Suppliers to builders of packing lines need a floor-mounted, six-axis palletizing robot arm for heavy loads, delivered with its sack gripper. It takes filled sacks off a roller conveyor and stacks them on pallets. Some customers will put their own, heavier tools on the same flange and tilt them. Conveyor and pallets may stand anywhere round the robot, so there must be no dead sector.

It runs in dusty halls over three shifts. A sack must stay held if power or air fails. Oil must be changed with the robot bolted to the floor. The customer's cabinet takes 400 V and holds the drives, and the hall supplies 6 bar air.

This is a premium product: lost hours cost the user more than the purchase. The maker is a foundry and machine shop. Its moulds take at most twelve risers or chills, and pieces too long for its tumbler are deburred by hand.

| Item | Target or limit |
|---|---|
| Volume | 2,000 a year |
| Payload on the flange | 240 kg, centred up to 200 mm beyond the flange and 200 mm off its axis |
| Reach, vertical axis to wrist centre | at least 2,400 mm |
| Turn about the vertical axis | full circle, at least 70°/s |
| Sacks | 50 kg; 400 to 460 mm wide, 120 to 160 mm thick, about 600 mm long |
| Conveyor | rollers at 100 mm pitch, gaps of 20 mm |
| Tool face | ISO 9409-1-160-6-M10 |
| Floor anchors | eight M24 on a 936 mm circle, in four pairs 15° apart |
| Base with its plugs | within 1,400 × 1,100 mm |
| Mass with gripper | at most 1,500 kg |
| Protection | IP54 |
| Safety | ISO 10218-1, with brakes on all axes and mechanical stops on the three main ones |

The designer's answer:

**What the load does to the arm**

The payload weighs 240 × 9.81 = 2,354 N. Its centre can lie 200 mm beyond the flange and 200 mm off its axis. That load, not the 50 kg sack, sizes the arm.

A linkage that keeps the flange level would save drives, but customers want to tilt their tools. So the axes follow each other: base, turning column, link arm, arm and a three-axis wrist. The shoulder (A2) is 350 mm out and 750 mm up. The link arm is 1,250 mm long, and the arm 1,100 mm with a 55 mm offset. Reach is 350 + 1,250 + √(1,100² + 55²) = 2,701 mm. Links cut to just 2,400 mm would be straight at the limit, where the wrist can hardly move outward. Mine still have the elbow bent by about 59° there.

**Holding up the shoulder**

At full level stretch the payload's centre is 2.78 m from A2, which makes 6,540 N m. I estimate the link arm at 200 kg, the arm at 240 kg and the wrist at 90 kg. They add (200 × 0.6 + 240 × 1.25 + 90 × 2.15) × 9.81 = 6,000 N m. Holding 12,500 N m by motor alone through 231:1 at 85% takes 64 N m, and the main motor gives 36 N m at standstill.

A counterbalancer is therefore needed. A gas strut would be smaller, but its pressure has to be watched and topped up. I take two nested coil springs in a drum, pressed by a piston on a pull rod. The rod's eye sits on a lug 168 mm behind A2. Upright, the rod's line passes within 6 mm of the axis and adds almost nothing. Level, the springs pull 27.9 kN at 163 mm, or 4,560 N m. About 8,000 N m is left for A2. With the link arm only about 65° forward and the arm level, the springs pull less and 8,600 N m is left. With the link arm fully back and the arm level behind it, 8,700 N m is left.

**Six drives**

All reducers are bought cycloidal units with their own main bearings, so only A5 needs another joint bearing, in the wrist's second cheek. The needs below are for the worst static position.

| Axis | Ratio | Need, N m | Rated / peak, N m |
|---|---|---|---|
| A1 | 212 | acceleration only | 4,900 / 9,800 |
| A2 | 231 | 8,700 | 7,000 / 14,000 |
| A3 | 240 | 4,500 | 6,000 / 11,000 |
| A4 | 180 | 1,150 | 1,300 / 3,000 |
| A5 | 165 | 1,150 | 1,250 / 3,000 |
| A6 | 100 | 470 | 700 / 1,700 |

A1 swings about 3,800 kg m² at full stretch, so its peak torque reaches full speed in about 0.6 s. A2 is over its continuous rating there; I come back to that in the check.

The A4 reducer's bearings lie about 640 mm behind the flange and carry up to 2,354 × 0.88 = 2,070 N m of tilt from the payload at rest. In motion I estimate 3,400 N m, which the reducer's maker has to confirm before it is tested.

**Motors behind the elbow**

Three 13 kg wrist motors could sit in the wrist. Behind the elbow, about 1.4 m further back, they take 39 × 1.4 × 9.81 = 540 N m off A3. The price is three concentric shafts: a 40 mm tube for A4, a 25 mm tube for A5 and a 15 mm shaft for A6. Toothed belts drive the two tubes, and the A6 motor drives its shaft directly. Mitre gears and belts carry A5 and A6 on through the wrist. A4 therefore also turns the A5 and A6 trains, and the controller has to take that out.

The tubes' pulleys run in their own bearings, so the tubes carry only torque. Needle bearings steady the two inner shafts. I estimate their first whirling speed at about 5,100 rpm against 3,000 rpm running, still to be tested.

**Turning past a full circle**

A fixed pin and stop block lose their own widths. With a 56 mm pin and a 60 mm block at 276 mm radius, 24° would be dead. So the stop trails: the column's pin pushes a block on a loose ring, and the ring can move 19° each way before it meets a buffer. That gives ±185° of work and 2° of overrun.

At full speed and stretch the payload alone brings 2.6 kJ, and the links more than half as much again. I have put 150 kN on the buffer. That is an estimate to be tested.

The A1 reducer is hollow, and its motor stands 150 mm off the axis on a spur stage. Nine cables and hoses rise through a tube of 74 mm bore. Below it they lie in a loose turn, which winds in and out. Two conduits, of 55 and 72 mm, lead on to the arm.

**Castings**

Welded boxes would need jigs and long hand welding 2,000 times a year. Sand castings put the curves, bosses and inner room into a pattern. Base, column and link arm are ductile iron. The arm is aluminium A356, since iron at the same walls would weigh about 2.7 times as much, out beyond the link arm. Wrist body, cover and head are the same alloy. Column, link arm and arm get walls of 11 to 13 mm, and raised faces that are milled from a few sides.

Guards, band and connector box are cut from sheet. Shafts, caps and pins are turned or sawn from bar and tube. Motors, reducers, mitre gears, belts, bearings, seals, cylinders and valves are bought.

**Holding a sack without air**

Two combs of eight 10 mm stainless tines swing under the sack between the rollers. At 100 mm pitch each tine has 5 mm to spare on both sides in a 20 mm gap. A cylinder that held each comb directly would let go as air leaked away. I put a toggle between them. When the comb is shut, its links stand 2.6° past square to the slider's path, so the load only pushes the piston against its end.

Each comb slides 80 mm outward, which sets the clear width from 358 to 518 mm. A press plate with 80 mm of stroke clamps from above and leaves 188 to 108 mm over the tines. With the press at 750 N and the sack at 490 N, each of the 12 tines that lie under a 600 mm sack carries 103 N. At its tip, 150 mm out, that gives 158 MPa, against a yield of about 205 MPa; the sack's acceleration and the bend have yet to be added.

**Assembly and service**

The base comes first, then the A1 reducer, the column, the link arm and the counterbalancer, which is preloaded in a press. The wrist is built on a bench and screwed to the arm, and each shaft then slides in from the rear. A hose leads the A1 oil to a plug in the side of the base. To change an A1 buffer, the ribbed ring is taken off and one shell of the band comes off sideways.

**Check against the brief**

- Volume: the processes suit 2,000 a year; not costed. Whether twelve risers or chills feed each mould has to be worked out.
- Payload: missed as a standing load. A2 needs up to 8,700 N m against 7,000 rated, and with the flange down at 2,400 mm reach still up to 7,700 N m. Its 14,000 N m peak covers a start, but the speed it can lift at has to be worked out. In a wait its brake must hold 8,700 / 231 = 38 N m, which is to be tested. Heating over a full cycle is to be tested. A2 has to get a motor with at least 50 N m at standstill, which is 8,700 / (231 × 0.85) = 44.3 N m and an eighth more for my estimated masses, and a brake that holds the 38 N m with reserve. That motor is heavier and wants a larger drive in the cabinet and a lead for its higher current, and the reducer's own rating has to be confirmed for 8,700 N m. A1, A3, A4 and A6 are within their ratings; A5, with under a tenth to spare, needs its losses in belts and mitre gears worked out.
- Reach: met, 2,701 mm for 2,400.
- Turn: met, 370° for 360°, at 85°/s (3,000 rpm through 212:1) for 70°/s.
- Sacks and conveyor: met, by the widths, heights and gaps above; the tines span 710 mm.
- Tool face and anchors: met, with six M10 on 160 mm, and eight M24 on 936 mm in pairs 15° apart.
- Base: met, about 1,220 × 912 mm over the motor plug and the ribbed ring, for 1,400 × 1,100.
- Mass: met, 1,312 kg of 1,500 by estimate, without the rod locks and the stronger A2 motor.
- IP54: lip seals, sealed joints and a gasketed connector box are there; to be tested.
- Safety: every motor has a brake and A1 to A3 have buffers; to be tested to the standard.
- Sack held without air or power: the toggles keep the combs shut by their geometry. The width slides are held only by trapped air, so a sack that sags and pushes them apart is to be tested. That air leaks away too, so each width cylinder needs a rod lock that a spring closes and air opens, which makes the gripper somewhat longer and heavier. The model below still lacks both these locks and the stronger A2 motor, and it can't be released without either.
- Oil change in place: met, by the A1 hose and outside plugs on the other oil rooms.
- Three shifts: life isn't shown; the springs' fatigue and the reducers' hours must be worked out.

Some weak spots stay open. An A2 crash at full stretch makes the buffer's block yield a little, so the column must then be checked; that block has to be made stronger. Any buffer hit at full speed is changed. The gripper's hose and lead hang loose over the wrist, so the cell's program must keep A4 and A6 within their slack until a guided hose run is drawn. The wrist body's far cheek is thick and may hold a small void, so it has to be cored or chilled, and the first castings X-rayed there.

design.py (build123d, millimetres) builds the pieces and their assembly, and ends with product, the parts list, where each made piece names the folder of its shop programs. Its other words: bodies: what moves as one, the first standing still; joins: how the copies of a body hold; joints: a tree, each at 0 in the pose drawn; stops: copies that meet at the end of a range; loops: pins that close a linkage; couples: gears, screws, belts and cables; followers: pushed along until they touch; springs: their two ends; cables: drawn only; order: each copy with the way it comes from, and how far; show: about six seconds of the product at work; stands: false if it is held, hung or bolted down; mounted: what a wall, door or bench holds; pushed: stays until it is moved on; yearly: how many are made in a year; spec: the ratings, loads, sizes and flows of such a product; drives: what moves each axis; tools: tool points with their payload. Part 1 of 6:

FILE: design.py
"""Six-axis 240 kg palletizing robot with a pneumatic sack gripper."""

import math
from functools import cache
from typing import NamedTuple

from build123d import *


X, Y, Z = Vector(1, 0, 0), Vector(0, 1, 0), Vector(0, 0, 1)
CUT, COMMON = Mode.SUBTRACT, Mode.INTERSECT
PITCH = {3: 0.5, 4: 0.7, 5: 0.8, 6: 1, 8: 1.25, 10: 1.5, 12: 1.75, 16: 2, 20: 2.5, 24: 3}
CLEAR = {3: 3.4, 4: 4.5, 5: 5.5, 6: 6.6, 8: 9, 10: 11, 12: 13.5, 16: 17.5, 20: 22}
CAP_HEAD = {3: (5.5, 2.5), 4: (7, 3), 5: (8.5, 4), 6: (10, 5), 8: (13, 6), 10: (16, 8), 12: (18, 10), 16: (24, 14), 20: (30, 17)}  # ISO 4762: head, key
NUT = {6: (10, 5.2), 10: (16, 8.4), 12: (18, 10.8), 16: (24, 8)}  # ISO 4032, and ISO 4035 for M16: across flats, height
BEARINGS = {"6004": (20, 42, 12), "6005": (25, 47, 12), "6006": (30, 55, 13), "6007": (35, 62, 14), "6202": (15, 35, 11), "6205": (25, 52, 15), "6813": (65, 85, 10), "6910": (50, 72, 12)}
CIRCLIPS, CLIP_PLAY = {55: (58, 2, 5), 68: (71, 2.5, 6)}, 0.15  # DIN 472, by the bore: groove, thickness, width
PLAY, SHRUNK, TIGHT, VERY_TIGHT, BEARING_FIT = 0.05, 0.03, 0.06, 0.09, 0.011  # pilots and running fits; hubs on shafts; pins; large rings and caps; bearing seats
END_PLAY = 0.5  # the drum between its trunnions
DRAFT = 1.5  # of sand castings
LEAD_IN, MOUTH, EDGE_BREAK = 1, 0.5, 0.4  # chamfers on shafts, in seats, and round a plate that is too long to tumble
SLOT_FLOAT = 1  # how much longer than wide a dowel's slot is
OIL_PLUG, OVERRUN = (10, 10), 2  # thread and length; degrees from the end of a range to its buffer
GAUGE_PIN, WRIST_PIN = 8, 6  # the service pins by which the main axes and the wrist are set to zero


def facing(way, x=0, y=0, z=0):
    """The plane through a point that looks along a way."""
    return Plane(origin=(x, y, z), x_dir=Y if abs(way.X) > 0.99 else X - way * way.X, z_dir=way)


def polar(r, degrees):
    return r * math.cos(math.radians(degrees)), r * math.sin(math.radians(degrees))


def ring(d, count, first=0):
    return [polar(d / 2, first + 360 * k / count) for k in range(count)]


def groups(d, count, step, first):
    """Three groups of holes on one circle, as on the posts of a cycloidal carrier."""
    return [polar(d / 2, first + 120 * g + step * (k - (count - 1) / 2)) for g in range(3) for k in range(count)]


def corners(a, b, u=0, v=0):
    return [(u + i * a / 2, v + j * b / 2) for i, j in ((1, 1), (-1, 1), (-1, -1), (1, -1))]


class Holes(NamedTuple):
    """Like holes that go into a face. kind: plain, tapped, threaded (right through), reamed, or pin (reamed to its drill's point); sink: a counterbore's diameter and depth."""
    at: Plane
    spots: list
    d: float
    depth: float
    kind: str = "plain"
    sink: tuple = (0, 0)

    def seats(self, above=0):
        return [Location(self.at) * Pos(u, v, above - self.sink[1]) for u, v in self.spots]

    def places(self):
        return [self.at.from_local_coords((u, v, 0)) for u, v in self.spots]


class Fit(NamedTuple):
    """A bored seat with a lead-in at its mouth."""
    at: Plane
    d: float
    depth: float


class PinSlot(NamedTuple):
    """For a dowel that only keeps a piece from turning about another dowel or a spigot: close across, and free along its plane's x."""
    at: Plane
    d: float
    depth: float


class Clip(NamedTuple):
    """A circlip in a bore; its plane lies on what it holds."""
    at: Plane
    d: int


class Buffer(NamedTuple):
    d: float
    high: float
    thread: int


def housed(number):
    """A bearing's seat, N7: diameter and depth."""
    return BEARINGS[number][1] - BEARING_FIT, BEARINGS[number][2]


def journal(number):
    """A bearing's shaft, k5."""
    return BEARINGS[number][0] + BEARING_FIT


def radial(r, degrees, z, at=Plane.XY):
    """The plane that looks outward from a point on a cylinder about a plane's normal."""
    origin = at.from_local_coords((*polar(r, degrees), z))
    return facing((origin - at.from_local_coords((0, 0, z))).normalized(), *origin)


def buffer_taps(buffer, at, r, degrees, side, half):
    """For the buffer that a striker of some half width meets squarely, when it has turned to an angle about a plane's normal. side: 1 if the buffer lies at the greater angle."""
    along = (at.from_local_coords((*polar(side, degrees + 90), 0)) - at.origin).normalized()
    return Holes(facing(-along, *(at.from_local_coords((*polar(r, degrees), 0)) + along * (half + buffer.high))), [(0, 0)], buffer.thread, 16, "tapped")


def oil_ports(at, spots, depth):
    return Holes(at, spots, OIL_PLUG[0], depth, "threaded")


def wrist_mark(at):
    """One of the two holes that a bridge gauge spans when a wrist axis stands at zero."""
    return Holes(at, [(0, 0)], WRIST_PIN, 8, "pin")


class Plug(NamedTuple):
    d: float
    length: float
    out: float


class Motor(NamedTuple):
    square: float
    length: float
    pilot: float
    circle: float
    screw: int
    shaft: float
    plug_turn: float
    slide: float  # how far its flange's slots let it move each way


class Reducer(NamedTuple):
    """The output face is at z = 0, and all else lies below it."""
    body: float
    length: float
    flange: float
    flange_z: tuple
    nose: float
    nose_z: float
    output: float
    sleeve: float
    case_spots: list
    case_screw: int
    output_spots: list
    output_screw: int
    output_grip: float  # from the face to the screws' heads; 0 if the output is tapped


class Key(NamedTuple):
    """DIN 6885: how deep it sits in the shaft, how far it stands out, and the depth of the hub's keyway."""
    width: float
    sunk: float
    proud: float
    way: float


class Pulley(NamedTuple):
    """HTD 8M. toothed: where the teeth begin and end; shaft: its diameter; a keyed pulley has a set screw at screw_z, and any other a spline."""
    teeth: int
    profile: list
    toothed: tuple
    shaft: int
    screw_z: float = 0


A2_OUT, A2_UP, LINK, ARM, ARM_OFFSET, TO_FLANGE = 350, 750, 1250, 1100, 55, 230
LEAN, DROP, COMB_OPEN = 9.5, 40, 50
A1_RANGE, A2_RANGE, A3_RANGE = 185, (-56, 90), (-209, 65)  # A2 from upright, A3 from square to the link arm
SHOULDER = Pos(A2_OUT, 0, A2_UP) * Rot(0, LEAN, 0)
ELBOW = SHOULDER * Pos(0, 0, LINK) * Rot(0, DROP - LEAN, 0)
WRIST = ELBOW * Pos(ARM, 0, -ARM_OFFSET)
HEAD = WRIST * Rot(0, -DROP, 0)
TOOL = HEAD * Pos(0, 0, -TO_FLANGE)

# Servo motors with IEC flanges
MAIN_MOTOR = Motor(square=192, length=270, pilot=180, circle=215, screw=12, shaft=28, plug_turn=90, slide=0)
WRIST_MOTOR = Motor(square=142, length=185, pilot=130, circle=165, screw=10, shaft=24, plug_turn=0, slide=2.5)
MOTOR_FLANGE, MOTOR_SPIGOT, MOTOR_SHAFT, MOTOR_CAP, MOTOR_KNOB = 14, 4, 58, 22, (46, 18)
KEYS = {15: Key(5, 3, 2, 2.3), 24: Key(8, 4, 3, 3.3), 28: Key(8, 4, 3, 3.3)}  # by the shaft's diameter
M23, M40, PLUG_PITCH = Plug(26, 70, 22), Plug(42, 95, 30), 44  # angle plugs; M40 for the main motors' power

# Cycloidal reducers
A1_REDUCER = Reducer(420, 125, 490, (-90, -60), 420, -8, 380, 130, ring(456, 16, 11.25), 12, groups(330, 4, 20, 30), 16, 103)
A2_REDUCER = Reducer(300, 150, 395, (-70, -30), 300, -8, 260, 46, ring(360, 24, 7.5), 16, groups(215, 5, 18, 90), 16, 124)
A3_REDUCER = Reducer(290, 120, 338, (-57, -27), 290, -8, 256, 45, ring(314, 24, 7.5), 12, groups(188, 5, 17, 100) + groups(232, 4, 14, 100), 12, 0)
A4_REDUCER = Reducer(180, 125, 232, (-78, -60), 194, -23, 150, 55, ring(212, 20), 8, ring(116, 10, 18), 10, 100)
A5_REDUCER = Reducer(160, 72, 202, (-64, -50), 160, -7, 130, 36, ring(180, 20, 9), 8, ring(96, 12, 15), 10, 53)
A6_REDUCER = Reducer(150, 56, 194, (-23, -12), 156, -5, 120, 34, ring(174, 20, 9), 6, ring(80, 10, 18), 10, 0)
REDUCER_WALL, SEAL_WIDTH, PILOT_DEPTH = 6, 5, 5
A1_SEAL, A3_SEAL, A4_SEAL, LIP = (80, 100, 7), (A3_REDUCER.sleeve, 62, 7), (A4_REDUCER.sleeve, 72, 8), 0.3  # DIN 3760 lip seals on the input sides
A3_PORTS, A4_PORTS = ([Holes(radial(r.flange / 2, first + half, sum(r.flange_z) / 2), [(0, 0)], OIL_PLUG[0], 13, "tapped") for half in (0, 180)] for r, first in ((A3_REDUCER, 90), (A4_REDUCER, 9)))
A1_RATIO, A2_RATIO, A3_RATIO, A4_RATIO, A5_RATIO, A6_RATIO = 45, 231, 240, 180, 165, 100

# End stops. An overrun at full speed and load crushes a buffer, which is then changed. The stops of A1 and A3 bear that without yielding;
# A2's blocks hold too, but with the arm stretched out they yield a little, and the column is then checked
A1_BUFFER, A2_BUFFER, A3_BUFFER = Buffer(80, 100, 12), Buffer(60, 60, 12), Buffer(55, 60, 12)

# Base
BASE_R, BASE_FLAT, BASE_EDGE, COLLAR_R, COLLAR_Z, FOOT = 503, 440, 40, 432, 100, 3
A1_FACE = 305
BASE_TOP = A1_FACE + A1_REDUCER.flange_z[0]
PAD_Z, ANCHOR_Z, PAD_R, PAD_ANGLES, PAD_CORNER, ANCHOR_R, FOOT_SPAN, FOOT_WIDTH = 45, 36, 441, (27, 67), 20, 468, 11, 62  # the connector box's pad, and the four of the anchors
BASE_RIBS, BASE_RIB, BASE_WINDOW = 8, 14, (-335, 90, 130)
BAND_T, BAND_TOP, BAND_TOP_R, BAND_LIP_R, BAND_SEAT_R = 1.5, 330, 403, 380, 429
# The band is two shells that come off sideways, once the cam ring is down, to reach the A1 stop
PLATE_SPAN, BAND_SEAM = 30, 0.2
SHELL_SPAN = 180 - PLATE_SPAN / 2
SHELL_MIDDLES = [s * SHELL_SPAN / 2 for s in (-1, 1)]
BAND_SLOPE = math.atan2(BAND_SEAT_R - BAND_TOP_R, BAND_TOP - BAND_T - COLLAR_Z)
CABLE_Z, CABLE_HOLE, CABLE_PITCH = 165, 50, 64


def band_r(z):
    return BAND_SEAT_R - (z - COLLAR_Z) * math.tan(BAND_SLOPE)


def on_band(degrees, z, out=0):
    way = Vector(*polar(math.cos(BAND_SLOPE), degrees), math.sin(BAND_SLOPE))
    return Plane(origin=Vector(*polar(band_r(z), degrees), z) + way * out, z_dir=way)


BAND_SCREW_Z, SHELL_SCREWS, PLATE_SCREWS = 114, (-76, -58, 58, 76), (169, 191)
ANCHORS = Holes(facing(Z, z=ANCHOR_Z), [polar(ANCHOR_R, 45 + 90 * k + s * 7.5) for k in range(4) for s in (-1, 1)], 26, ANCHOR_Z, sink=(48, 2))  # for M24, spot-faced for ISO 7089 washers
JACKS = Holes(ANCHORS.at, ring(2 * ANCHOR_R, 4, 45), 16, ANCHOR_Z, "threaded")
SLINGS = Holes(ANCHORS.at, [polar(478, a) for a in (62, 118, 242, 298)], 16, ANCHOR_Z)
BASE_TAPS = Holes(facing(Z, z=BASE_TOP), A1_REDUCER.case_spots, 12, 24, "tapped")
A1_COVER, A1_COVER_Z = (458, 10), 168  # it closes the A1 oil room from below
BASE_SEAT = Fit(BASE_TAPS.at, A1_REDUCER.body, BASE_TOP - A1_COVER_Z + 1)
A1_COVER_TAPS = Holes(facing(-Z, z=A1_COVER_Z), ring(440, 12, 15), 6, 13, "tapped")
A1_COVER_FACE = facing(Z, z=A1_COVER[1])
A1_COVER_HOLES, A1_DRAIN = Holes(A1_COVER_FACE, A1_COVER_TAPS.spots, CLEAR[6], A1_COVER[1]), oil_ports(A1_COVER_FACE, [(0, 185)], A1_COVER[1])
# A hose leads from the A1 drain, over the cable loop, to a plug in the base's far flat, so that the oil is changed with the robot bolted down
DRAIN_WALL, DRAIN_HOSE, TAIL = 22, 12, (8, 6.5, 18, 30)  # a fitting's thread length, bore, rise and reach
DRAIN_PORT = oil_ports(facing(Y, 0, BASE_FLAT, 45), [(0, 0)], DRAIN_WALL)
A1_SEAL_SEAT = Fit(A1_COVER_FACE, *A1_SEAL[1:])

# A1 turns more than once round, so its stop trails: a pin of the column pushes the nose of a loose ring against one of two buffers
STOP_PIN, STOP_PIN_R, STOP_PIN_SEAT_Z = (56, 120), 276, 296
DRAG_RING, DRAG_SHIFT, DRAG_NOSE = (A1_REDUCER.flange + 2, 570, 25), 17, (386, 30)  # bore, outside, thickness; the outside lies off centre, toward the nose; reach, half width
DRAG_BLOCK, DRAG_BUFFER = (136, 45), (346, 252)  # length and height of the block on the nose; radius and height of the buffers
POST_TOP, POST_R, POST_WALL, POST_RIB, POST_FOOT = 292, 310, 26, 18, 150
DRAG = A1_RANGE + OVERRUN - 180 + math.degrees(math.asin((STOP_PIN[0] / 2 + DRAG_NOSE[1]) / STOP_PIN_R))
A1_BUFFERS = [buffer_taps(A1_BUFFER, facing(Z, z=DRAG_BUFFER[1]), DRAG_BUFFER[0], 180 + s * DRAG, s, DRAG_NOSE[1]) for s in (-1, 1)]
A1_GAUGE_R, A1_GAUGE_ANGLE, A1_MASTER = 388, 106.5, 33  # the gauge pin drops through the band into a post when A1 stands at 33
A1_MARK = Holes(facing(Z, z=POST_TOP), [polar(A1_GAUGE_R, A1_GAUGE_ANGLE + A1_MASTER)], GAUGE_PIN, 12, "reamed")
BASE_DRAINS = Holes(facing(Z, z=113), [polar(396, s * a) for s in (-1, 1) for a in (30, 100, 165)], 9, 18)  # in the gutter at the foot of the cone, on both sides of each stop post
DRAIN_SUMP, DRAIN_BOSS = (22, 15), 28  # each drain starts on the flat floor of a sump in the cone, and ends in a flat boss
BAND_TAPS = [Holes(on_band(a, BAND_SCREW_Z), [(0, 0)], 6, 11, "tapped") for a in (*[middle + a for middle in SHELL_MIDDLES for a in SHELL_SCREWS], *PLATE_SCREWS)]
BAND_HOLES, PLATE_HOLES = ([Holes(on_band(a, BAND_SCREW_Z, BAND_T), [(0, 0)], CLEAR[6], 3) for a in angles] for angles in (SHELL_SCREWS, PLATE_SCREWS))
CABLE_HOLES = [Holes(facing(-X, -band_r(CABLE_Z) - 6, s * CABLE_PITCH / 2, CABLE_Z), [(0, 0)], CABLE_HOLE, 18) for s in (-1, 1)]
LIP_HOLE = Holes(facing(Z, z=BAND_T), [polar(A1_GAUGE_R, A1_GAUGE_ANGLE + A1_MASTER - SHELL_MIDDLES[1])], GAUGE_PIN + 2, BAND_T)

# Connector box
BOX_FRONT, BOX_DEPTH, BOX_WIDTH, BOX_HEIGHT, BOX_T, BOX_R, BOX_LIP = -438, 152, 490, 175, 3, 3, 30
BOX = Pos(BOX_FRONT - BOX_DEPTH / 2, 0, PAD_Z)
BOX_FEET = [(54, -90), (54, 90), (38, -30), (38, 30)]
BOX_TAPS = Holes(facing(Z, BOX.position.X, 0, PAD_Z), BOX_FEET, 8, 16, "tapped")
BOARD_SIZE, BOARD_SPOTS, BOARD_AT, STANDOFF = (100, 160, 2.4), corners(90, 150), (-10, -140), 8
HOOD_SPOTS, PANEL_SIZE, PANEL_Z = [(-45, 18), (45, 18)], (290, 165, 3), 90
PANEL_SPOTS, PANEL_PORT = corners(270, 120), (0, 0, 44)
AIR_INLET, POWER_PLUG, DATA_PLUG = (-60, 35), (195, PANEL_Z), (-195, 120)
POWER_SPOTS, POWER_WINDOW, SWITCH_SPOTS = corners(32, 130), (35, 112), [(0, -35), (0, 35)]  # for a size 24 B bulkhead housing
GUARD, GUARD_X, GUARD_WINDOW = (90, 140, 104), 8, (70, 50)
HOOD_EAR, HOOD_SLOT, EARTH_SPOT, EARTH_LUG = (34, 155), (120, 150), (-30, 120), 1  # the hood's slot for the cable entry
ENTRY_RIM, BOX_SEAL = (6, 3), (10, 8, 2.7)  # the cable entry's lips; the sponge strip's width, thickness and squeeze

# Cam ring of the A1 range switch
RING_R, RING_WALL, RING_Z, RING_LIP, RING_RIBS, RING_GROOVE = 447, 12, (245, 321), (33, 8), 6, (5, 4)
RING_SEAM, RING_SPAN, RING_SCREW_R, RING_FIXINGS, RING_BLOCK = 253.5, 179.5, 424, (23, 90, 157), (24, 40)
RIB_PITCH = (RING_Z[1] - RING_Z[0] + RING_GROOVE[0]) / RING_RIBS
TRACKS = [RING_Z[0] + k * RIB_PITCH - RING_GROOVE[0] / 2 for k in (1, 3, 5)]
CAM_ANGLES, CAM_T, CAM_FOOT, CAM_RISE, CAM_SPANS, CAM_SCREW = (16, 36, 56), 10, 3, 9, (7, 9, 11), 10.1  # on the far half; spans: degrees to the end of the top, ramp and foot
TIE_Z = [RING_Z[0] + k * RIB_PITCH + (RIB_PITCH - RING_GROOVE[0]) / 2 for k in (1, 4)]  # two ties lie behind each seam, screwed on through these ribs
RING_TIE, TIE_SPAN, TIE_SCREW = (8, 10), 2.6, 1.5  # thickness and height; degrees to its end and to its screws
PLUNGER_D, PLUNGER_GAP, PLUNGER_TRAVEL = 10, 6, 5  # a cam presses it 3, and it switches after 1

# A1 spur stage
MODULE, PINION_TEETH, WHEEL_TEETH, BACKLASH = 2.5, 21, 99, 0.12
A1_OFFSET = MODULE * (PINION_TEETH + WHEEL_TEETH) / 2
WHEEL_Z, WHEEL_WIDTH, WHEEL_SEAT, WHEEL_BORE, PINION_Z, PINION_WIDTH = 329, 25, 3, 90, 328, 28
WHEEL_HOLES = Holes(facing(Z, z=WHEEL_WIDTH), ring(110, 6), CLEAR[8], WHEEL_WIDTH, sink=(14, 9))
TUBE_D, TUBE_BORE, TUBE_COLLAR, TUBE_Z, INSERT_T = 84, 74, (89, 6), 148, 20
POWER_LEAD, WRIST_LEAD, RESOLVER_LEAD, POWER_TRUNK, RESOLVER_TRUNK, AIR_HOSE, TOOL_LEAD, VALVE_HOSE, EARTH_LEAD = 14, 10, 8, 22, 14, 12, 8, 6, 5
BUNDLE = [(-22, 17, POWER_LEAD), (-29, 2, RESOLVER_LEAD), (-2, 28, POWER_LEAD), (15, 25, RESOLVER_LEAD), (21, 0, POWER_TRUNK), (10, -24, RESOLVER_TRUNK), (-10, -26, AIR_HOSE), (-24, -15, TOOL_LEAD),
          (-6, 0, EARTH_LEAD)]  # in the tube
IN_BAND = [(21, -11), (-18, -8), (43, -11), (-28, -16), (32, 8), (-32, 12), (-46, 0), (-40, -13), (49, 4)]  # the same lines in the cable entry and the band's grommets
LOOP_R, LOOP_Z = 255, 50  # in the base they lie in a loose turn, which winds in and out as A1 turns

# Column
RIM_R, RIM_Z, FLOOR_Z, COLUMN_WALL, BELL_R = 440, (335, 353), 385, 13, 255
NEAR_WALL, A2_FACE, A2_MOTOR_Y, A1_MOTOR_Z, RING_SEAT_Y = -62, -135, 48, 390, -20
A1_PAD, CHAMBER_Z = 186, 361
A2_SEAT = A2_FACE - A2_REDUCER.flange_z[0]
COLUMN_BACK = [(40, 838), (-130, 758), (-319, 728)]
COLUMN_FAR = [(322, 340), (327, 520), (300, 730), (205, 865), (10, 1020)]
FAR_WALL_TOP = [(172, 935), (108, 805), (15, 730), (-130, 668), (-300, 622), (-440, 604)]
WINDOW_R, WINDOW_TAIL = 200, (215, 590, 70)
TRUNNION = Vector(-319, -247, 645)
TRUNNION_SPAN, TRUNNION_PIN, TRUNNION_BOSS, BUSH, BUSH_FLANGE = 163, (68, 30), 44, (39, 35, 16), (47, 2)
CRADLE = [(-460, 417, 50), (-305, 408, 56), (-150, 392, 56), (5, 387, 44), (160, 387, 30)]  # x, floor, corner
GLANDS = [(208, 460, 55), (372, 450, 72)]  # x, z, conduit
GLAND_PAD, GLAND_PLATE, GLAND_LENGTH, GLAND_SPOTS = -68, 8, 110, lambda d: corners(d + 18, d + 18)
FORK_BOSSES = [(x, z) for x in (20, -130) for z in (470, 600)]
COLUMN_TAPS = Holes(facing(-Z, z=A1_FACE), [(u, -v) for u, v in A1_REDUCER.output_spots], 16, 32, "tapped")
A1_MOTOR_TAPS = Holes(facing(Z, 0, A1_OFFSET, A1_MOTOR_Z), ring(MAIN_MOTOR.circle, 4, 45), 12, 20, "tapped")
A2_MOTOR_TAPS = Holes(facing(Y, A2_OUT, A2_MOTOR_Y, A2_UP), ring(MAIN_MOTOR.circle, 4, 45), 12, 20, "tapped")
A2_RING = Holes(facing(Y, A2_OUT, A2_MOTOR_Y, A2_UP), A2_REDUCER.case_spots, CLEAR[16], A2_MOTOR_Y - A2_SEAT, sink=(30, A2_MOTOR_Y - RING_SEAT_Y))
A1_PILOT, TUBE_SEAT = Fit(COLUMN_TAPS.at.offset(PILOT_DEPTH), A1_REDUCER.output, PILOT_DEPTH), Fit(facing(-Z, z=CHAMBER_Z), TUBE_D, A1_MOTOR_Z - CHAMBER_Z)
A1_MOTOR_PILOT, A2_MOTOR_PILOT = (Fit(taps.at, MAIN_MOTOR.pilot, PILOT_DEPTH) for taps in (A1_MOTOR_TAPS, A2_MOTOR_TAPS))
A2_CASE_SEAT = Fit(facing(-Y, A2_OUT, A2_SEAT, A2_UP), A2_REDUCER.body, 21)
TRUNNION_SEAT = Fit(facing(-Y, TRUNNION.X, TRUNNION.Y + TRUNNION_SPAN + 2, TRUNNION.Z), TRUNNION_PIN[0], TRUNNION_BOSS + 1)
TRUNNION_CLIPS = [Clip(facing(way, *(TRUNNION + way * (TRUNNION_SPAN + END_PLAY + TRUNNION_PIN[1]))), TRUNNION_PIN[0]) for way in (Y, -Y)]
RING_TAPS = Holes(facing(-Z, z=RIM_Z[0]), [polar(RING_SCREW_R, -RING_SEAM - half - a) for half in (0, 180) for a in RING_FIXINGS], 6, 10, "tapped")
FLOOR_DRAINS = Holes(facing(Z, z=FLOOR_Z + 20), [(-260, 20), (-170, 200), (-230, 130), (-150, -230), (-40, -270), (60, -260)], 9, 50)
GUTTER_DRAINS = Holes(RING_TAPS.at, [polar(370, -a) for a in (20, 160)], FLOOR_DRAINS.d, RIM_Z[1] - RIM_Z[0])  # at both low ends of the trough; they drip inside the band
COLUMN_EARTH = Holes(facing(Z, -175, 0, FLOOR_Z), [(0, 0)], 6, 11, "tapped")
WALL_TIES = Holes(facing(-Y, y=NEAR_WALL), [(-210, 690), (-120, 705), (-20, 770), (165, 600), (215, 555), (-60, 720)], 9, COLUMN_WALL + 1)  # for cable ties
GLAND_TAPS = [Holes(facing(-Y, x, GLAND_PAD, z), GLAND_SPOTS(d), 6, 12, "tapped") for x, z, d in GLANDS]
FORK_TAPS = Holes(facing(Y, y=336), [(x, -z) for x, z in FORK_BOSSES], 16, 16, "tapped")
GAUGE_STUD, A2_GAUGE_SPOT = (16, 14), (-158, 202)  # from the A2 axis; an ear of the link arm stands before it when that is upright
A2_GAUGE = Holes(facing(-Y, A2_OUT, -100, A2_UP), [A2_GAUGE_SPOT], GAUGE_STUD[0], 20, "tapped")
A1_GAUGE = Holes(facing(Z, z=365), [polar(A1_GAUGE_R, A1_GAUGE_ANGLE)], GAUGE_STUD[0], 365 - RIM_Z[0], "threaded")
STOP_R, STOP_ANGLE, STRIKER, STOP_Y = 226, -46, (44, 60), -104  # the link arm's striker, and the plane of the buffers that it meets
A2_BLOCK = [(0, -38, 3), (0, 30, 3), (10, 26, 6), (88, -48, 8), (57, -79, 4), (30, -56)]  # behind a buffer, back and outward from its foot: it spans from the reducer's ring to the bell's rim
A2_BUFFERS = [buffer_taps(A2_BUFFER, facing(-Y, A2_OUT, STOP_Y, A2_UP), STOP_R, STOP_ANGLE - end + s * OVERRUN, s, STRIKER[1] / 2) for end, s in zip(A2_RANGE, (1, -1))]
STOP_PIN_SEAT, STOP_BOSS, STOP_WEB = Fit(facing(-Z, STOP_PIN_R, 0, STOP_PIN_SEAT_Z), STOP_PIN[0], 66), 104, 70
A1_FILLER, A2_PORTS = oil_ports(facing(Z, z=FLOOR_Z), [(-105, 20)], FLOOR_Z - CHAMBER_Z), oil_ports(facing(Y, A2_OUT, A2_MOTOR_Y - 4, A2_UP), ring(290, 2, 90), 26)
GUARD_TAPS = Holes(facing(-Y, 140, -84, 900), [(0, 0), (-26, -26)], 8, 14, "tapped")

# Trunnion bracket, and the shelf that it stands on
BRACKET_Y, BRACKET_T, BRACKET_POCKET, BRACKET_TOP, SHELF_Z, SHELF_PAD = -412, 35, 7, 738, (440, 515), 50
BRACKET_OUTLINE = [(-425, SHELF_Z[1] - 6), (-126, SHELF_Z[1] - 6), (-298, BRACKET_TOP, 20), (-362, BRACKET_TOP, 20)]
BRACKET_RECESS = [(-398, 532, 12), (-174, 532, 12), (-258, 644, 12), (-290, 592, 40), (-348, 592, 40), (-372, 625, 8)]
SHELF_OUTLINE = [(-442, SHELF_Z[0], 10), (-100, SHELF_Z[0], 10), (-128, SHELF_Z[1]), (-426, SHELF_Z[1])]
BRACKET_SCREWS, BRACKET_DOWELS = ([(x, BRACKET_Y - 14) for x in row] for row in ((-375, -235), (-345, -200)))
SHELF_HOLES = Holes(facing(-Z, z=SHELF_Z[0]), [(x, -y) for x, y in BRACKET_SCREWS], CLEAR[16], SHELF_Z[1] - SHELF_Z[0], sink=(26, 2))
SHELF_PINS = Holes(facing(Z, z=SHELF_Z[1]), BRACKET_DOWELS, 12, 16, "reamed")
SHELF_TAPS = Holes(facing(-Y, y=BRACKET_Y - BRACKET_T - 3), [(-313, 482), (-160, 482)], 20, 34, "tapped")  # for the fork slots
BRACKET_TAPS = Holes(facing(-Z, z=SHELF_Z[1]), SHELF_HOLES.spots, 16, 31, "tapped")
BRACKET_PIN = Holes(facing(-Z, *BRACKET_DOWELS[0], SHELF_Z[1]), [(0, 0)], SHELF_PINS.d, SHELF_PINS.depth, "reamed")
BRACKET_SLOT = PinSlot(facing(-Z, *BRACKET_DOWELS[1], SHELF_Z[1]), SHELF_PINS.d, SHELF_PINS.depth)
BRACKET_SLING = Holes(facing(Z, -330, BRACKET_Y - BRACKET_T / 2, BRACKET_TOP), [(0, 0)], 12, 20, "tapped")

# Link arm: outlines (x, z) at its inner and outer side, and its faces (y, z)
LUG, LUG_SLOT, PIN_D, PIN_HEAD, PIN_SINK, PIN_Y = (-168, -22), (-272, -222), 35, (62, 8), 70, (-300, -190)
LINK_INNER = dict(y=-125, lug=62, head=164, rear=[(-168, 112), (-126, 215), (-114, 340), (-116, 600), (-126, 900)], front=[(150, 900), (168, 700), (192, 500), (214, 300), (232, -60)])
LINK_OUTER = dict(y=-445, lug=56, head=153, rear=[(-135, 95), (-80, 205), (-62, 340), (-66, 600), (-80, 900)], front=[(120, 900), (140, 700), (163, 500), (186, 300), (216, -60)])
LINK_OUTER_FACE = [(-292, -100), (-328, 0), (-386, 160), (-420, 340), (-434, 560), (-420, 820), (-378, 1060), (-312, 1250), (-236, 1425)]
LINK_INNER_FACE = [(-142, -100), (-142, 60), (-150, 200), (-185, 400), (-212, 620), (-203, 880), (-187, 1080), (-185, 1250), (-185, 1425)]
LINK_WALL, LINK_EDGE, HUB_R, HUB_Y, ARCH = 12, 12, 205, -200, [(-128, -68), (60, 30), (240, -14)]
A3_FACE, RECESS_R, RECESS_Y = -182, 136, -222
CLAMP_PADS, CLAMP_PAD = [(75, -402, 160), (22, -395, 1044)], (124, 38)
LINK_PLUGS, PLUG_Y = [(x, z) for x in (-28, 122) for z in (482, 632)], -438
LINK_TAPS = Holes(facing(Y, y=A2_FACE), A2_REDUCER.output_spots, 16, 31, "tapped")
LINK_HOLES = Holes(facing(-Y, 0, RECESS_Y, LINK), A3_REDUCER.output_spots, CLEAR[12], A3_FACE - RECESS_Y, sink=(20, 2))
STRIKER_Y, A3_STRIKER, A3_STRIKER_Y, A3_STOP_R, A3_STOP_ANGLE = -84, (50, 60), -130, 205, -116  # the striker for A3: its section and end
A3_STRIKER_PAD = (130, -210)  # it backs that striker inside the link arm: diameter and face
A3_STRIKER_AT = facing(-Y, z=LINK).rotated((0, -A3_STOP_ANGLE, 0))
A3_GAUGE_SPOT = (70, -262)  # from the A3 axis; it stands before a pad of the link arm when the arm is square to that
A2_MARK, A3_MARK = (Holes(facing(Y, x, y, z + v), [(0, 0)], GAUGE_PIN, deep, "reamed") for (x, v), y, z, deep in ((A2_GAUGE_SPOT, -146, 0, 16), (A3_GAUGE_SPOT, -184, LINK, 12)))
HUB_DISH, LUG_ROOM = -184, [(-70, -48), (-126, -48, 12), (-126, 22, 20), (-148, 48, 12), (-138, 104, 12), (-70, 170)]
A2_PILOT, A3_PILOT = (Fit(facing(Y, 0, face + PILOT_DEPTH, z), r.output, PILOT_DEPTH) for face, z, r in ((A2_FACE, 0, A2_REDUCER), (A3_FACE, LINK, A3_REDUCER)))
PIN_SEAT = Fit(facing(-Y, LUG[0], PIN_Y[0], LUG[1]), PIN_D, PIN_Y[1] - PIN_Y[0] + 2)
KEEPER_TAP = Holes(PIN_SEAT.at, [(24.5, 0)], 6, 15, "tapped")  # a screw through the eye pin's head keeps it from turning and from walking out
CLAMP_TAPS = [Holes(facing(-Y, *pad), [(-48, 0), (48, 0)], 8, 14, "tapped") for pad in CLAMP_PADS]
PLUG_TAPS = Holes(facing(-Y, y=PLUG_Y), LINK_PLUGS, 10, 14, "tapped")
INNER_CLAMP = (104, 30, 86)  # it holds the thinner conduit where that leaves the elbow's recess
INNER_CLAMP_TAPS = Holes(facing(-Y, 10, RECESS_Y - 6, LINK - 120), [(-40, 0), (40, 0)], 8, 14, "tapped")
CONDUIT_RISE = 46

# Counterbalancer, along z from its trunnions
EYE_AT = (SHOULDER * Pos(LUG[0], TRUNNION.Y, LUG[1])).position
EYE_Z = (EYE_AT - TRUNNION).length
DRUM = Location(Plane(origin=TRUNNION, x_dir=Y, z_dir=EYE_AT - TRUNNION))
DRUM_D, DRUM_WALL, DRUM_ENDS, DRUM_BAND, DRUM_SEAT, LID_T, LID_D = 300, 5, (-184, 368), (316, 60), 5, 16, 312
TIE_SPOTS, TIE_EAR = [polar(165, a) for a in (35, 145, 215, 325)], 30
NOSE_D, NOSE_LENGTH, GUIDE = 96, 44, (50, 40)
ROD_GUIDE, GUIDE_SEAT_D = (65, 45, 290), 60  # a tube in the front lid with a bush at each end: it carries the rod so that the piston runs 6 clear of the drum
ROD_D, ROD_LENGTH, PISTON_D, PISTON_T, EYE_D, EYE_WIDTH, EYE_NECK = 40, 576, 278, 16, 82, 25, 61
PISTON_Z = EYE_Z - EYE_NECK - ROD_LENGTH - PISTON_T
LID_SPOTS = ring(200, 4)
SPRING_STEP, SPRING_SPIGOT, SPRING_PLAY = 10, 22, 3  # on piston and front lid, a step centres the outer spring and seats the inner, which a spigot centres
SPRINGS = {"outer": dict(outer=280, wire=28, coils=6, free=560, seat=0), "inner": dict(outer=212, wire=22, coils=7.5, free=530, seat=SPRING_STEP)}
SPRING_LENGTH = DRUM_ENDS[1] - DRUM_SEAT - PISTON_Z - PISTON_T

# Arm: x, half width, bottom, top, fullness
ARM_ROWS = [(-205, 94, -312, 202, 7), (-105, 108, -290, 190, 5.6), (-5, 115, -264, 170, 4.8), (95, 117, -237, 140, 4.1), (195, 117, -212, 106, 3.3),
            (295, 117, -193, 83, 2.7), (395, 117, -180, 70, 2.3), (485, 117, -174, 64, 2.08), (572, 117, -172, 62, 2)]
ARM_REAR, ARM_FRONT, ARM_WALL, MOTOR_PITCH = ARM_ROWS[0][0], ARM_ROWS[-1][0], 11, 160
A3_SEAT, A3_MOTOR_Y, HATCH = A3_FACE - A3_REDUCER.flange_z[0], 120, (370, 121, 96)
WEB_X, WEB_BORE, NECK_BORE = (-126, -108), 79, 180
WRIST_MOTOR_Z = [-ARM_OFFSET + k * MOTOR_PITCH for k in (1, -1, 0)]  # A4, A5, A6
ARM_TAPS = Holes(facing(-Y, y=A3_SEAT), A3_REDUCER.case_spots, 12, 26, "tapped")
A3_MOTOR_TAPS = Holes(facing(Y, y=A3_MOTOR_Y), ring(MAIN_MOTOR.circle, 4, 45), 12, 22, "tapped")
WRIST_MOTOR_TAPS = Holes(facing(-X, ARM_REAR), [(u, v - z) for z in WRIST_MOTOR_Z for u, v in ring(WRIST_MOTOR.circle, 4, 45)], 10, 20, "tapped")
ARM_EARTH = Holes(facing(-X, ARM_REAR, 80, MOTOR_PITCH / 2 - ARM_OFFSET), [(0, 0)], 6, 11, "tapped")
NECK_TAPS = Holes(facing(X, ARM_FRONT, 0, -ARM_OFFSET), ring(212, 20, 9), 8, 25, "tapped")  # between the A4 reducer's own screws
WEB_HOLES = Holes(facing(-X, WEB_X[0], 0, -ARM_OFFSET), ring(104, 6, 30), 9, WEB_X[1] - WEB_X[0])
ARM_PLUGS = Holes(facing(Y, y=A3_MOTOR_Y - 3), [(-45, 122), (45, 122), (125, 30), (125, -30)], 10, 26, "threaded")
ARM_PAD = (230, 0, 106)
ARM_PAD_TAPS = Holes(facing(Z, *ARM_PAD), [(-18, 0), (18, 0)], 8, 14, "tapped")
A3_GAUGE = Holes(facing(Y, A3_GAUGE_SPOT[0], -60, A3_GAUGE_SPOT[1]), [(0, 0)], GAUGE_STUD[0], 20, "tapped")
A3_GAUGE_WAY = A3_GAUGE._replace(d=GAUGE_PIN + 1, depth=60, kind="plain")
# One cored block lies between the A3 buffers: its corners outward and back from each buffer's foot, its end and root, and its pocket
ABUTMENT, ABUTMENT_Y, ABUTMENT_POCKET = [(-50, 0, 3), (31, 0, 3), (31, 24, 10)], (-178, -85), (36, 50, 54)
A3_BUFFERS = [buffer_taps(A3_BUFFER, facing(-Y, y=-152), A3_STOP_R, A3_STOP_ANGLE + end + s * OVERRUN, s, A3_STRIKER[1] / 2) for end, s in zip(A3_RANGE, (-1, 1))]
ARM_SLING = Holes(facing(Z, -130, 0, 206), [(0, 0)], 12, 18, "tapped")  # for a lifting eye
A3_CASE_SEAT, A3_MOTOR_PILOT = Fit(ARM_TAPS.at, A3_REDUCER.body, 21), Fit(A3_MOTOR_TAPS.at, MAIN_MOTOR.pilot, PILOT_DEPTH)
WRIST_MOTOR_PILOTS = [Fit(facing(-X, ARM_REAR, 0, z), WRIST_MOTOR.pilot + 2 * slide, 27) for z, slide in zip(WRIST_MOTOR_Z, (WRIST_MOTOR.slide, WRIST_MOTOR.slide, 0))]  # A4 and A5 slide to tension their belts
NECK_SEAT, HATCH_SEAT = Fit(NECK_TAPS.at, NECK_BORE, 31), Fit(facing(Y, *HATCH[:2], -ARM_OFFSET), HATCH[2], 30)
WEB_SEAT = Fit(WEB_HOLES.at, *housed("6813"))
TWIN_CLAMP = (-45, 42)  # where the inner and the outer conduit lie

# Wrist, from its centre
HOUSING_X, HOUSING_D, A4_FACE, BODY_REAR, ADAPTER_D, ADAPTER_HUB = ARM_FRONT - ARM, 236, -334, -308, 198, (150, 12)
HOUSING_LENGTH = A4_FACE + A4_REDUCER.flange_z[0] - HOUSING_X
ADAPTER_T, ADAPTER_PILOT = BODY_REAR - A4_FACE, 72
BODY_ROWS = [(-282, 100, -100, 100, 2.05), (-246, 106, -99, 99, 2.6), (-208, 109, -98, 98, 3.2), (-168, 107, -96, 96, 3.6), (-126, 96, -86, 86, 3.6), (-90, 72, -66, 66, 3.6)]
FORK, COVER_Y, CHEEK_Y, A5_FACE, A5_RANGE = 76, -98, 116, 69, 125
FORK_ROOT, FORK_NOSE, BODY_WALL, GEAR_SLEEVE = -160, 50, 11, 82
A5_WINDOW, A6_WINDOW, WINDOW_Y = (40, 100), 28, (-14, 50)  # they open both mitre pairs to the body's oil room. Its one plug is turned up by A4 to fill it two thirds, and down to drain it
A5_SEAT = A5_FACE - A5_REDUCER.flange_z[1]
COVER_OVAL, CHEEK_OVAL = (102, -205, 80), (106, -190, 90)  # front radius, rear centre, rear radius
COVER_ROWS, COVER_ROOM, COVER_SCREW_INSET = [(0, 0), (26, 3), (44, 11), (53, 22), (57, 36)], [(0, 20), (38, 22), (48, 34)], 11  # height, inset
COVER_PAD = (-105, 128, 62, 1.5)  # middle, length, width, height
A5_CROSS, A6_CROSS = -230, -158
HEAD_R, HEAD_WIDTH, HEAD_NECK, HEAD_DRUM, A6_FACE = 84, 72, (72, 112), (98, 148), 203
HEAD_END, SPINDLE_MOUTH = A6_FACE + A6_REDUCER.flange_z[0], 62
FLANGE_D, FLANGE_PILOT, FLANGE_CIRCLE, FLANGE_PIN_ANGLE, FLANGE_BACK = 200, (100, 8), 160, 30, 3  # ISO 9409-1-160-6-M10
FLANGE_T = TO_FLANGE - A6_FACE + FLANGE_BACK


def oval_spots(front, centre, rear):
    """Fourteen places round the cover's rim."""
    half = [polar(front, a) for a in (22, 66)] + [(centre * k, front + (rear - front) * k) for k in (0.18, 0.5, 0.82)] + [(centre + u, v) for u, v in (polar(rear, a) for a in (114, 158))]
    return half + [(u, -v) for u, v in reversed(half)]


COVER_SPOTS = oval_spots(COVER_OVAL[0] - COVER_SCREW_INSET, COVER_OVAL[1], COVER_OVAL[2] - COVER_SCREW_INSET)
COVER_HOLES = Holes(facing(Z, z=COVER_ROWS[-1][0]), COVER_SPOTS, CLEAR[6], COVER_ROWS[-1][0], sink=(13, 24))
COVER_TAPS = Holes(facing(-Y, y=COVER_Y), COVER_SPOTS, 6, 14, "tapped")
BODY_DOWELS = Holes(COVER_TAPS.at, [(COVER_OVAL[0] - COVER_SCREW_INSET, 0), (COVER_OVAL[1] - COVER_OVAL[2] + COVER_SCREW_INSET, 0)], 6, 10, "reamed")  # they centre the cover's bearing
COVER_PIN = Holes(facing(-Z), BODY_DOWELS.spots[:1], BODY_DOWELS.d, 8, "reamed")
COVER_SLOT = PinSlot(facing(-Z, *BODY_DOWELS.spots[1]), COVER_PIN.d, COVER_PIN.depth)
RETAINER, RETAINER_BITE = (A6_CROSS - A5_CROSS, 96, 3), 56  # holds both cross shafts' outer bearings in
RETAINER_TAPS = Holes(facing(-Y, (A5_CROSS + A6_CROSS) / 2, COVER_Y), [(0, -36), (0, 36)], 6, 11, "tapped")
CHEEK_TAPS = Holes(facing(Y, y=A5_SEAT), A5_REDUCER.case_spots, 8, 19, "tapped")
ADAPTER_HOLES = Holes(facing(-Z, z=ADAPTER_HUB[1]), ring(176, 20, 9), CLEAR[8], ADAPTER_T - ADAPTER_HUB[1])
ADAPTER_TAPS = Holes(facing(-Z), A4_REDUCER.output_spots, 10, ADAPTER_T, "threaded")
BODY_TAPS = Holes(facing(-X, BODY_REAR), ADAPTER_HOLES.spots, 8, 19, "tapped")
HOUSING_HOLES = Holes(facing(Z, z=HOUSING_LENGTH), NECK_TAPS.spots, CLEAR[8], HOUSING_LENGTH, sink=(14, 9))
HOUSING_TAPS = Holes(HOUSING_HOLES.at, A4_REDUCER.case_spots, 8, 20, "tapped")
HEAD_SIDE_TAPS = Holes(facing(Y, y=A5_FACE), A5_REDUCER.output_spots, 10, 22, "tapped")
HEAD_END_TAPS = Holes(facing(-Z, z=-HEAD_END), A6_REDUCER.case_spots, 6, 17, "tapped")
FLANGE_HOLES = Holes(facing(-Z, z=FLANGE_PILOT[1]), A6_REDUCER.output_spots, CLEAR[10], FLANGE_T - FLANGE_PILOT[1] - FLANGE_BACK, sink=(17, 11))
FLANGE_TAPS = Holes(facing(-Z), ring(FLANGE_CIRCLE, 6), 10, 19, "tapped")

FLANGE_PIN = Holes(facing(-Z), [polar(FLANGE_CIRCLE / 2, -FLANGE_PIN_ANGLE)], 10, 12, "reamed")
A4_MARK_ANGLE, HEAD_PAD = 216, facing(Vector(-0.8, 0, 0.6), -84.6, 0, -126.8)
HOUSING_MARK, BODY_MARKS = wrist_mark(radial(HOUSING_D / 2, A4_MARK_ANGLE, 60)), [wrist_mark(radial(ADAPTER_D / 2 + 6, A4_MARK_ANGLE, BODY_REAR + 12, facing(X))), wrist_mark(facing(Z, 0, COVER_Y + 11, COVER_OVAL[0]))]
HEAD_MARKS, FLANGE_MARK = [wrist_mark(facing(X, HEAD_R, -45)), wrist_mark(facing(-Y, 0, -HEAD_DRUM[0] - 2, 14 - HEAD_END))], wrist_mark(radial(FLANGE_D / 2, -90, 8))
BODY_PORT, HEAD_PORT = oil_ports(facing(Y, A5_CROSS, CHEEK_Y + 4), [(0, 0)], 28), oil_ports(HEAD_PAD, [(0, 0)], 22)

# Wrist drive train
BEVEL_MODULE, BEVEL_TEETH, BEVEL_FACE, BEVEL_FRONT, BEVEL_BACK = 2, 24, 10, 19, 28
HALF_TOOTH = 180 / BEVEL_TEETH
SHAFT_D, MID_TUBE, OUTER_TUBE, FLAT = 15, (25, 4), (40, 3.5), 1
SPLINE_MODULE, SPLINE_ANGLE, SPLINE_TEETH, SPLINE_PLAY = 0.8, 25, {15: 17, 25: 29, 40: 48}, 0.04
RUN_OUT, NECK_R, LONG_SHAFT = 9, 2, 300  # a neck behind each spline, for the hob; in a long shaft it ends in radii
BELT_PITCH, BELT_T, GROOVE = 8, 3, (2.65, 3.6, 0.8)  # HTD 8M: the groove's radius, depth and tip radius
INNER_PLANE, OUTER_PLANE, WRIST_BELT, A5_PLANE, A4_PLANE, REAR_BELT = 100, 120, 15, -178, -153, 20
CROSS_BEARING, TRUNNION_Y, TRUNNION_BORE = -COVER_Y - 14, 46, 40
SPLINED, A5_HUB, A4_HUB, A4_NOSE = 30, 90, 97, 10  # the rear pulleys' splines and lengths; how far the A4 reducer's input stands out of its back
A6_SHAFT_X = (ARM_REAR + MOTOR_SHAFT + 1, ARM + A6_CROSS - BEVEL_FRONT)
A4_FLOOR, A5_FLOOR, A6_FLOOR = ARM - 425, 125, 190  # of the blind splines in the reducers' inputs
END_ROOM, THROUGH_FLOAT = 1.5, 0.5  # each shaft ends short of its floor; the through shaft floats between that and the cover
A5_TUBE_X, A4_TUBE_X = (A5_PLANE + A5_HUB - SPLINED, ARM + A5_CROSS - BEVEL_FRONT), (A4_PLANE + A4_HUB - SPLINED, A4_FLOOR - END_ROOM)
THROUGH_SHAFT, A6_SPINDLE, COUPLING = (-151, A5_FLOOR - THROUGH_FLOAT), (BEVEL_FRONT, A6_FLOOR - END_ROOM), (40, -190, -120)
# The A5 shaft is two like tubes, shrunk into a sleeve. A needle bearing in that sleeve steadies the A6 shaft's middle, and one in the A4 reducer's input the A5 shaft,
# which keeps the first whirling speed above 5000 rpm; the motors run at 3000. Each has a lip seal beside it, and runs with it on a hardened track or inner ring
STEADY, STEADY_SOCKET, STEADY_X = (30, 25), 26, sum(A5_TUBE_X) / 2  # outside, and from tube to tube; how deep each tube sits
A6_NEEDLES, A5_NEEDLES, A5_RACE = (SHAFT_D, 21, 16), (30, 37, 12), 26.5  # HK 1516-2RS, HK 3012, and the width of its inner ring
A6_SHAFT_SEAL, A5_TUBE_SEAL, A4_INPUT_END = (SHAFT_D, 24, 5), (*A5_NEEDLES[:2], 5), -10  # from the A4 reducer's face
A5_SEAL_Z = A4_INPUT_END - A5_NEEDLES[2] - 1 - A5_TUBE_SEAL[2]
# Lip seals keep the oil from the belts in the wrist too: on each cross shaft, round the hollow shaft, and between that and the through shaft
CROSS_SEAL, TRUNNION_SEAL, THROUGH_SEAL = (40, BEARINGS["6205"][1], 7), (MID_TUBE[0], TRUNNION_BORE, 7), (SHAFT_D, 26, 5)
HOLLOW_BEARING = -COVER_Y - THROUGH_SEAL[2] - BEARINGS["6005"][2]
HINGE_SEAL, HINGE_BORE = (BEARINGS["6813"][0], 80, 8), 74  # a lip seal on the head's trunnion keeps water and dirt from its bearing and from the belts; the cored hole in the near cheek


def pulley_r(teeth):
    return round(teeth * BELT_PITCH / math.pi - 1.37, 2) / 2


def spline_bore(d, low, high):
    """The bore of a splined hub before it is broached, with its lead-ins."""
    r = SPLINE_MODULE * (SPLINE_TEETH[d] - 1.5) / 2
    return [(r + 1.5, high), (r, high - 1.5), (r, low + 1.5), (r + 1.5, low)]


def shrunk_bore(d, length):
    r = (d - SHRUNK) / 2
    return [(r + MOUTH, length), (r, length - MOUTH), (r, MOUTH), (r + MOUTH, 0)]


R24, R36 = pulley_r(24), pulley_r(36)
PULLEY_WIDTH, PULLEY_FLANGE, PULLEY_KEY, SMALL_RIM, LARGE_RIM = 19, 2, 16, 33, 49
SMALL_OUTSIDE, LARGE_OUTSIDE = [(SMALL_RIM, 0), (SMALL_RIM, PULLEY_FLANGE), (R24, PULLEY_FLANGE), (R24, PULLEY_WIDTH)], [(R36, 0), (R36, 22), (LARGE_RIM, 22), (LARGE_RIM, 24)]
SMALL_PULLEY = Pulley(24, SMALL_OUTSIDE + shrunk_bore(SHAFT_D, PULLEY_WIDTH), (PULLEY_FLANGE, PULLEY_WIDTH), SHAFT_D, 11)
HOLLOW_HUB, SEAL_R = PULLEY_WIDTH - THROUGH_SEAL[2], THROUGH_SEAL[1] / 2  # the hollow pulley holds the through shaft's seal, and retaining compound closes its spline
HOLLOW_PULLEY = Pulley(24, [*SMALL_OUTSIDE, (SEAL_R + MOUTH, PULLEY_WIDTH), (SEAL_R, PULLEY_WIDTH - MOUTH), (SEAL_R, HOLLOW_HUB), *spline_bore(MID_TUBE[0], 0, HOLLOW_HUB)], SMALL_PULLEY.toothed, MID_TUBE[0])
MOTOR_PULLEY = Pulley(36, [(26, 0), (26, 19), (LARGE_RIM, 19), (LARGE_RIM, 22), (R36, 22), (R36, 44), *shrunk_bore(WRIST_MOTOR.shaft, 44)], (22, 44), WRIST_MOTOR.shaft, 10)
# The A4 pulley runs in a 6813 in the arm's web, and the A5 pulley in a 6910 inside it, so that the tubes carry only torque
R6910, R6813, IN_A4_PULLEY = journal("6910") / 2, journal("6813") / 2, housed("6910")[0] / 2
A5_PULLEY = Pulley(36, [*LARGE_OUTSIDE, (28, 24), (28, 25), (R6910, 25), (R6910, 37), (24, 39), (24, A5_HUB), *spline_bore(MID_TUBE[0], A5_HUB - SPLINED, A5_HUB), (21, A5_HUB - SPLINED), (21, 0)], (0, 22), MID_TUBE[0])
A4_PULLEY = Pulley(36, [*LARGE_OUTSIDE, (35, 24), (35, 27), (R6813, 27), (R6813, 37), (31, 40), (31, A4_HUB), *spline_bore(OUTER_TUBE[0], A4_HUB - SPLINED, A4_HUB), (26, A4_HUB - SPLINED), (26, 14), (33, 14), (33, 12),
                        (IN_A4_PULLEY, 12), (IN_A4_PULLEY, MOUTH), (IN_A4_PULLEY + MOUTH, 0)], (0, 22), OUTER_TUBE[0])

# Each belt in the wrist is 4 longer than its pulleys need. A toothed roller of their size on an eccentric hub takes that up from inside, by 1.5 more or less, so no belt is bent backward
BELT_SLACK, IDLER_WIDTH, IDLER_HUB, IDLER_THROW, IDLER_POST, IDLER_GRIP = 4, 17, 30, 4, 16, 13
WRIST_BELTS = [(A5_CROSS, OUTER_PLANE), (A6_CROSS, INNER_PLANE)]  # cross shaft and plane


def idler_rise(span):
    """How far a roller, midway between two pulleys, lies off their line."""
    return math.sqrt((span + BELT_SLACK) ** 2 - span ** 2) / 2


IDLER_TAPS = Holes(COVER_TAPS.at, [(x / 2 + s * IDLER_THROW, idler_rise(-x)) for (x, _), s in zip(WRIST_BELTS, (-1, 1))], 8, 15, "tapped")

# Gripper, from the tool flange
PLATE_SIZE, ADAPTER_PLATE, RISER, DECK = (220, 240), 20, (40, 40), 10
BEAM_LENGTH, BEAM, BEAM_Y, BEAM_SLOT = 850, (40, 80), 100, (8, 4, 16, 9)
BEAM_TOP = -ADAPTER_PLATE - RISER[1] - DECK
BEAM_BOTTOM = BEAM_TOP - BEAM[1]
FRAME_SPOTS, PRESS_SPOTS, VALVE_SPOTS, STRAP_SPOTS = corners(180, 2 * BEAM_Y), corners(40, 100), [(-42, 0), (42, 0)], [(0, -35), (0, 35)]
RAIL_X, RAIL_SPOTS, RAIL, GUIDE_BLOCK, BLOCK_SPOTS = 240, [(-120, 0), (0, 0), (120, 0)], (280, 20, 17.5), (78, 44, 30), corners(36, 32)  # size 20 rail guide
PIVOT_X, CARRIAGE, PIVOT_DROP, WIDTH_STROKE, PRESS_STROKE = 165, (110, 372, 10), 26, 80, 80
CARRIAGE_TOP = BEAM_BOTTOM - GUIDE_BLOCK[2]
PIVOT_Z = CARRIAGE_TOP - CARRIAGE[2] - PIVOT_DROP
PILLOW, PILLOW_Y, PILLOW_SPOTS = (70, 20, 54), (-172, -68, 68, 172), [(-28, 0), (28, 0)]
SWING_SHAFT, LEVER_Y, LEVER_T, LEVER_HUB, LOCK_D = (20, 420), 190, 20, 40, 47
THRUST_COLLAR, COMB_FLOAT = 26, 0.2  # a collar is shrunk on between each lever and the outer bearing's inner ring: they hold the comb along its shaft
COLLAR_Y = PILLOW_Y[-1] + PILLOW[1] / 2 + COMB_FLOAT
LEVER_OUTLINE = [(0, 0), polar(LEVER_HUB, 43), (80, -28, 30), (62, -110, 60), (60, -208, 5), (39, -208, 5), (39, -66, 22), polar(LEVER_HUB, -110)]
BAR, BAR_Z, TINE_X, TINE_D, TINE_PITCH, TINES = (25, 20, 740), (-105, -195), 26.5, 10, 100, 8
TINE_TOP, TINE_FOOT, TINE_TIP, TINE_BEND, TINE_THREAD = -80, -266, -124, 20, 50
TINE_Y = [TINE_PITCH * (k - (TINES - 1) / 2) for k in range(TINES)]
# Each comb is shut by a toggle between the beams, whose sizes go from the comb's pivot. A cylinder draws a slider along the T-slot of a guide, which takes the links' pull and push off its rod, and two links turn a crank.
# Shut, the links stand 2.6 degrees past square to the guide, so that the sack and the press only push the piston against its end, with or without air
CRANK, CRANK_HUB, TOGGLE, TOGGLE_EYE, TOGGLE_T, TOGGLE_GAP, SWING_STROKE = 52, 36, 63, 11, 6, 0.5, 80
TOGGLE_PIN, TOGGLE_BUSH, SLIDER, SLIDER_GUIDE, TOGGLE_SLOT = (10, 32), 12, (-14, 32, 25), (-42, 88, 60, 54), (-38, 68, 35)  # from, to, and height; width and height; width
SLIDER_HEAD = (47, 7)
CRANK_PIN = polar(CRANK, COMB_OPEN)
TOGGLE_ANGLE = math.degrees(math.asin((TOGGLE - CRANK_PIN[1]) / TOGGLE))
SLIDER_X = CRANK_PIN[0] - polar(TOGGLE, TOGGLE_ANGLE)[0]
HEAD_SEAT = TOGGLE + SLIDER[2] / 2 - PIVOT_DROP - CARRIAGE[2]  # the underside of the slider's head, over the carriage
GUIDE_FIXINGS = [(x, s * (SLIDER_GUIDE[2] + TOGGLE_SLOT[2]) / 4) for x in (-30, 40, 76) for s in (-1, 1)]
SWING_CYLINDER, SWING_X, SWING_SPOTS, SWING_PORTS, TONGUE = (54, 130), 94, corners(90, 38, 65), (8, 123), (225, 80)
CYLINDER, CYLINDER_X, CYLINDER_SPOTS, BRIDGE, BRIDGE_X = (54, 180), 285, corners(30, 36), (50, 240, 10), 375
CYLINDER_Z = BEAM_TOP - CYLINDER[0] / 2
DRIVER, DRIVER_X, DRIVER_SPOTS = (20, 124, 100), 15, [(0, -50), (0, 50)]
PRESS_BODY, PRESS_YOKE, PRESS_PLATE, PRESS_Z, YOKE_SPOTS = (64, 130, 164), (60, 126, 16), (156, 400, 30), -259, corners(40, 70)
PRESS_PORTS = [(16, -60), (-16, -140)]
VALVES, STRAP = (100, 76, 26), (40, 124, 4)


# Features that many pieces share

def outline(points, at=Plane.XY):
    """A closed outline of straight lines; a third number rounds that corner."""
    with BuildSketch(at) as sketch:
        with BuildLine():
            Polyline(*[p[:2] for p in points], close=True)
        make_face()
        for p in points:
            if len(p) > 2:
                fillet(sketch.vertices().sort_by_distance((*p[:2], 0))[0], p[2])
    return sketch.sketch


def spin(points, at=Plane.XY, mode=Mode.ADD):
    """Revolves a profile (radius, height) about a plane's normal."""
    revolve(outline(points, Plane(origin=at.origin, x_dir=at.x_dir, z_dir=-at.y_dir)), Axis(at.origin, at.z_dir), mode=mode)


def boss(d, low, high, at=Plane.XY, bore=0, mode=Mode.ADD):
    spin([(bore / 2, low), (d / 2, low), (d / 2, high), (bore / 2, high)], at, mode)


def bore(d, low, high, at=Plane.XY):
    boss(d, low, high, at, mode=CUT)


def slab(a, b, low, high, at=Plane.XY, r=0, spots=((0, 0),), mode=Mode.ADD, taper=0):
    with BuildSketch(at.offset(low)) as sketch:
        with Locations(*spots):
            RectangleRounded(a, b, r) if r else Rectangle(a, b)
    extrude(sketch.sketch, high - low, dir=at.z_dir, mode=mode, taper=taper)


def studs(d, low, high, spots, at=Plane.XY, mode=Mode.ADD):
    with BuildSketch(at.offset(low)) as sketch:
        with Locations(*spots):
            Circle(d / 2)
    extrude(sketch.sketch, high - low, dir=at.z_dir, mode=mode)


def hexagon(flats, low, high, at=Plane.XY, mode=Mode.ADD):
    with BuildSketch(at.offset(low)) as sketch:
        RegularPolygon(flats / 2, 6, major_radius=False)
    extrude(sketch.sketch, high - low, dir=at.z_dir, mode=mode)


def core_drill(m):
    return round(m - PITCH[m] + 0.01, 1)


def drilled_depth(holes):
    """How far the drill's full diameter goes."""
    return holes.depth + {"tapped": 2 * PITCH.get(holes.d, 0), "reamed": 2}.get(holes.kind, 0)


def drill(*patterns):
    for h in patterns:
        r, deep = h.d / 2, drilled_depth(h)
        small = {"tapped": core_drill(h.d) / 2 if h.d in PITCH else r, "reamed": r - 0.1}.get(h.kind, r)
        mouth = [(h.sink[0] / 2, 0.5), (h.sink[0] / 2, -h.sink[1]), (r, -h.sink[1])] if h.sink[0] else [(r, 0.5)]
        end = [(small, -h.depth), (small, -deep)] if deep > h.depth else []
        point = small * math.tan(math.radians({"tapped": 20, "reamed": 20, "pin": 31}.get(h.kind, 0)))
        with BuildPart() as tool:
            spin([(0, 0.5), *mouth, (r, -h.depth), *end, (0, -deep - point)])
        add([Location(h.at) * Pos(u, v) * tool.part for u, v in h.spots], mode=CUT)


def fit(*seats):
    for at, d, depth in seats:
        spin([(0, MOUTH), (d / 2 + 2 * MOUTH, MOUTH), (d / 2, -MOUTH), (d / 2, -depth), (0, -depth)], at, CUT)
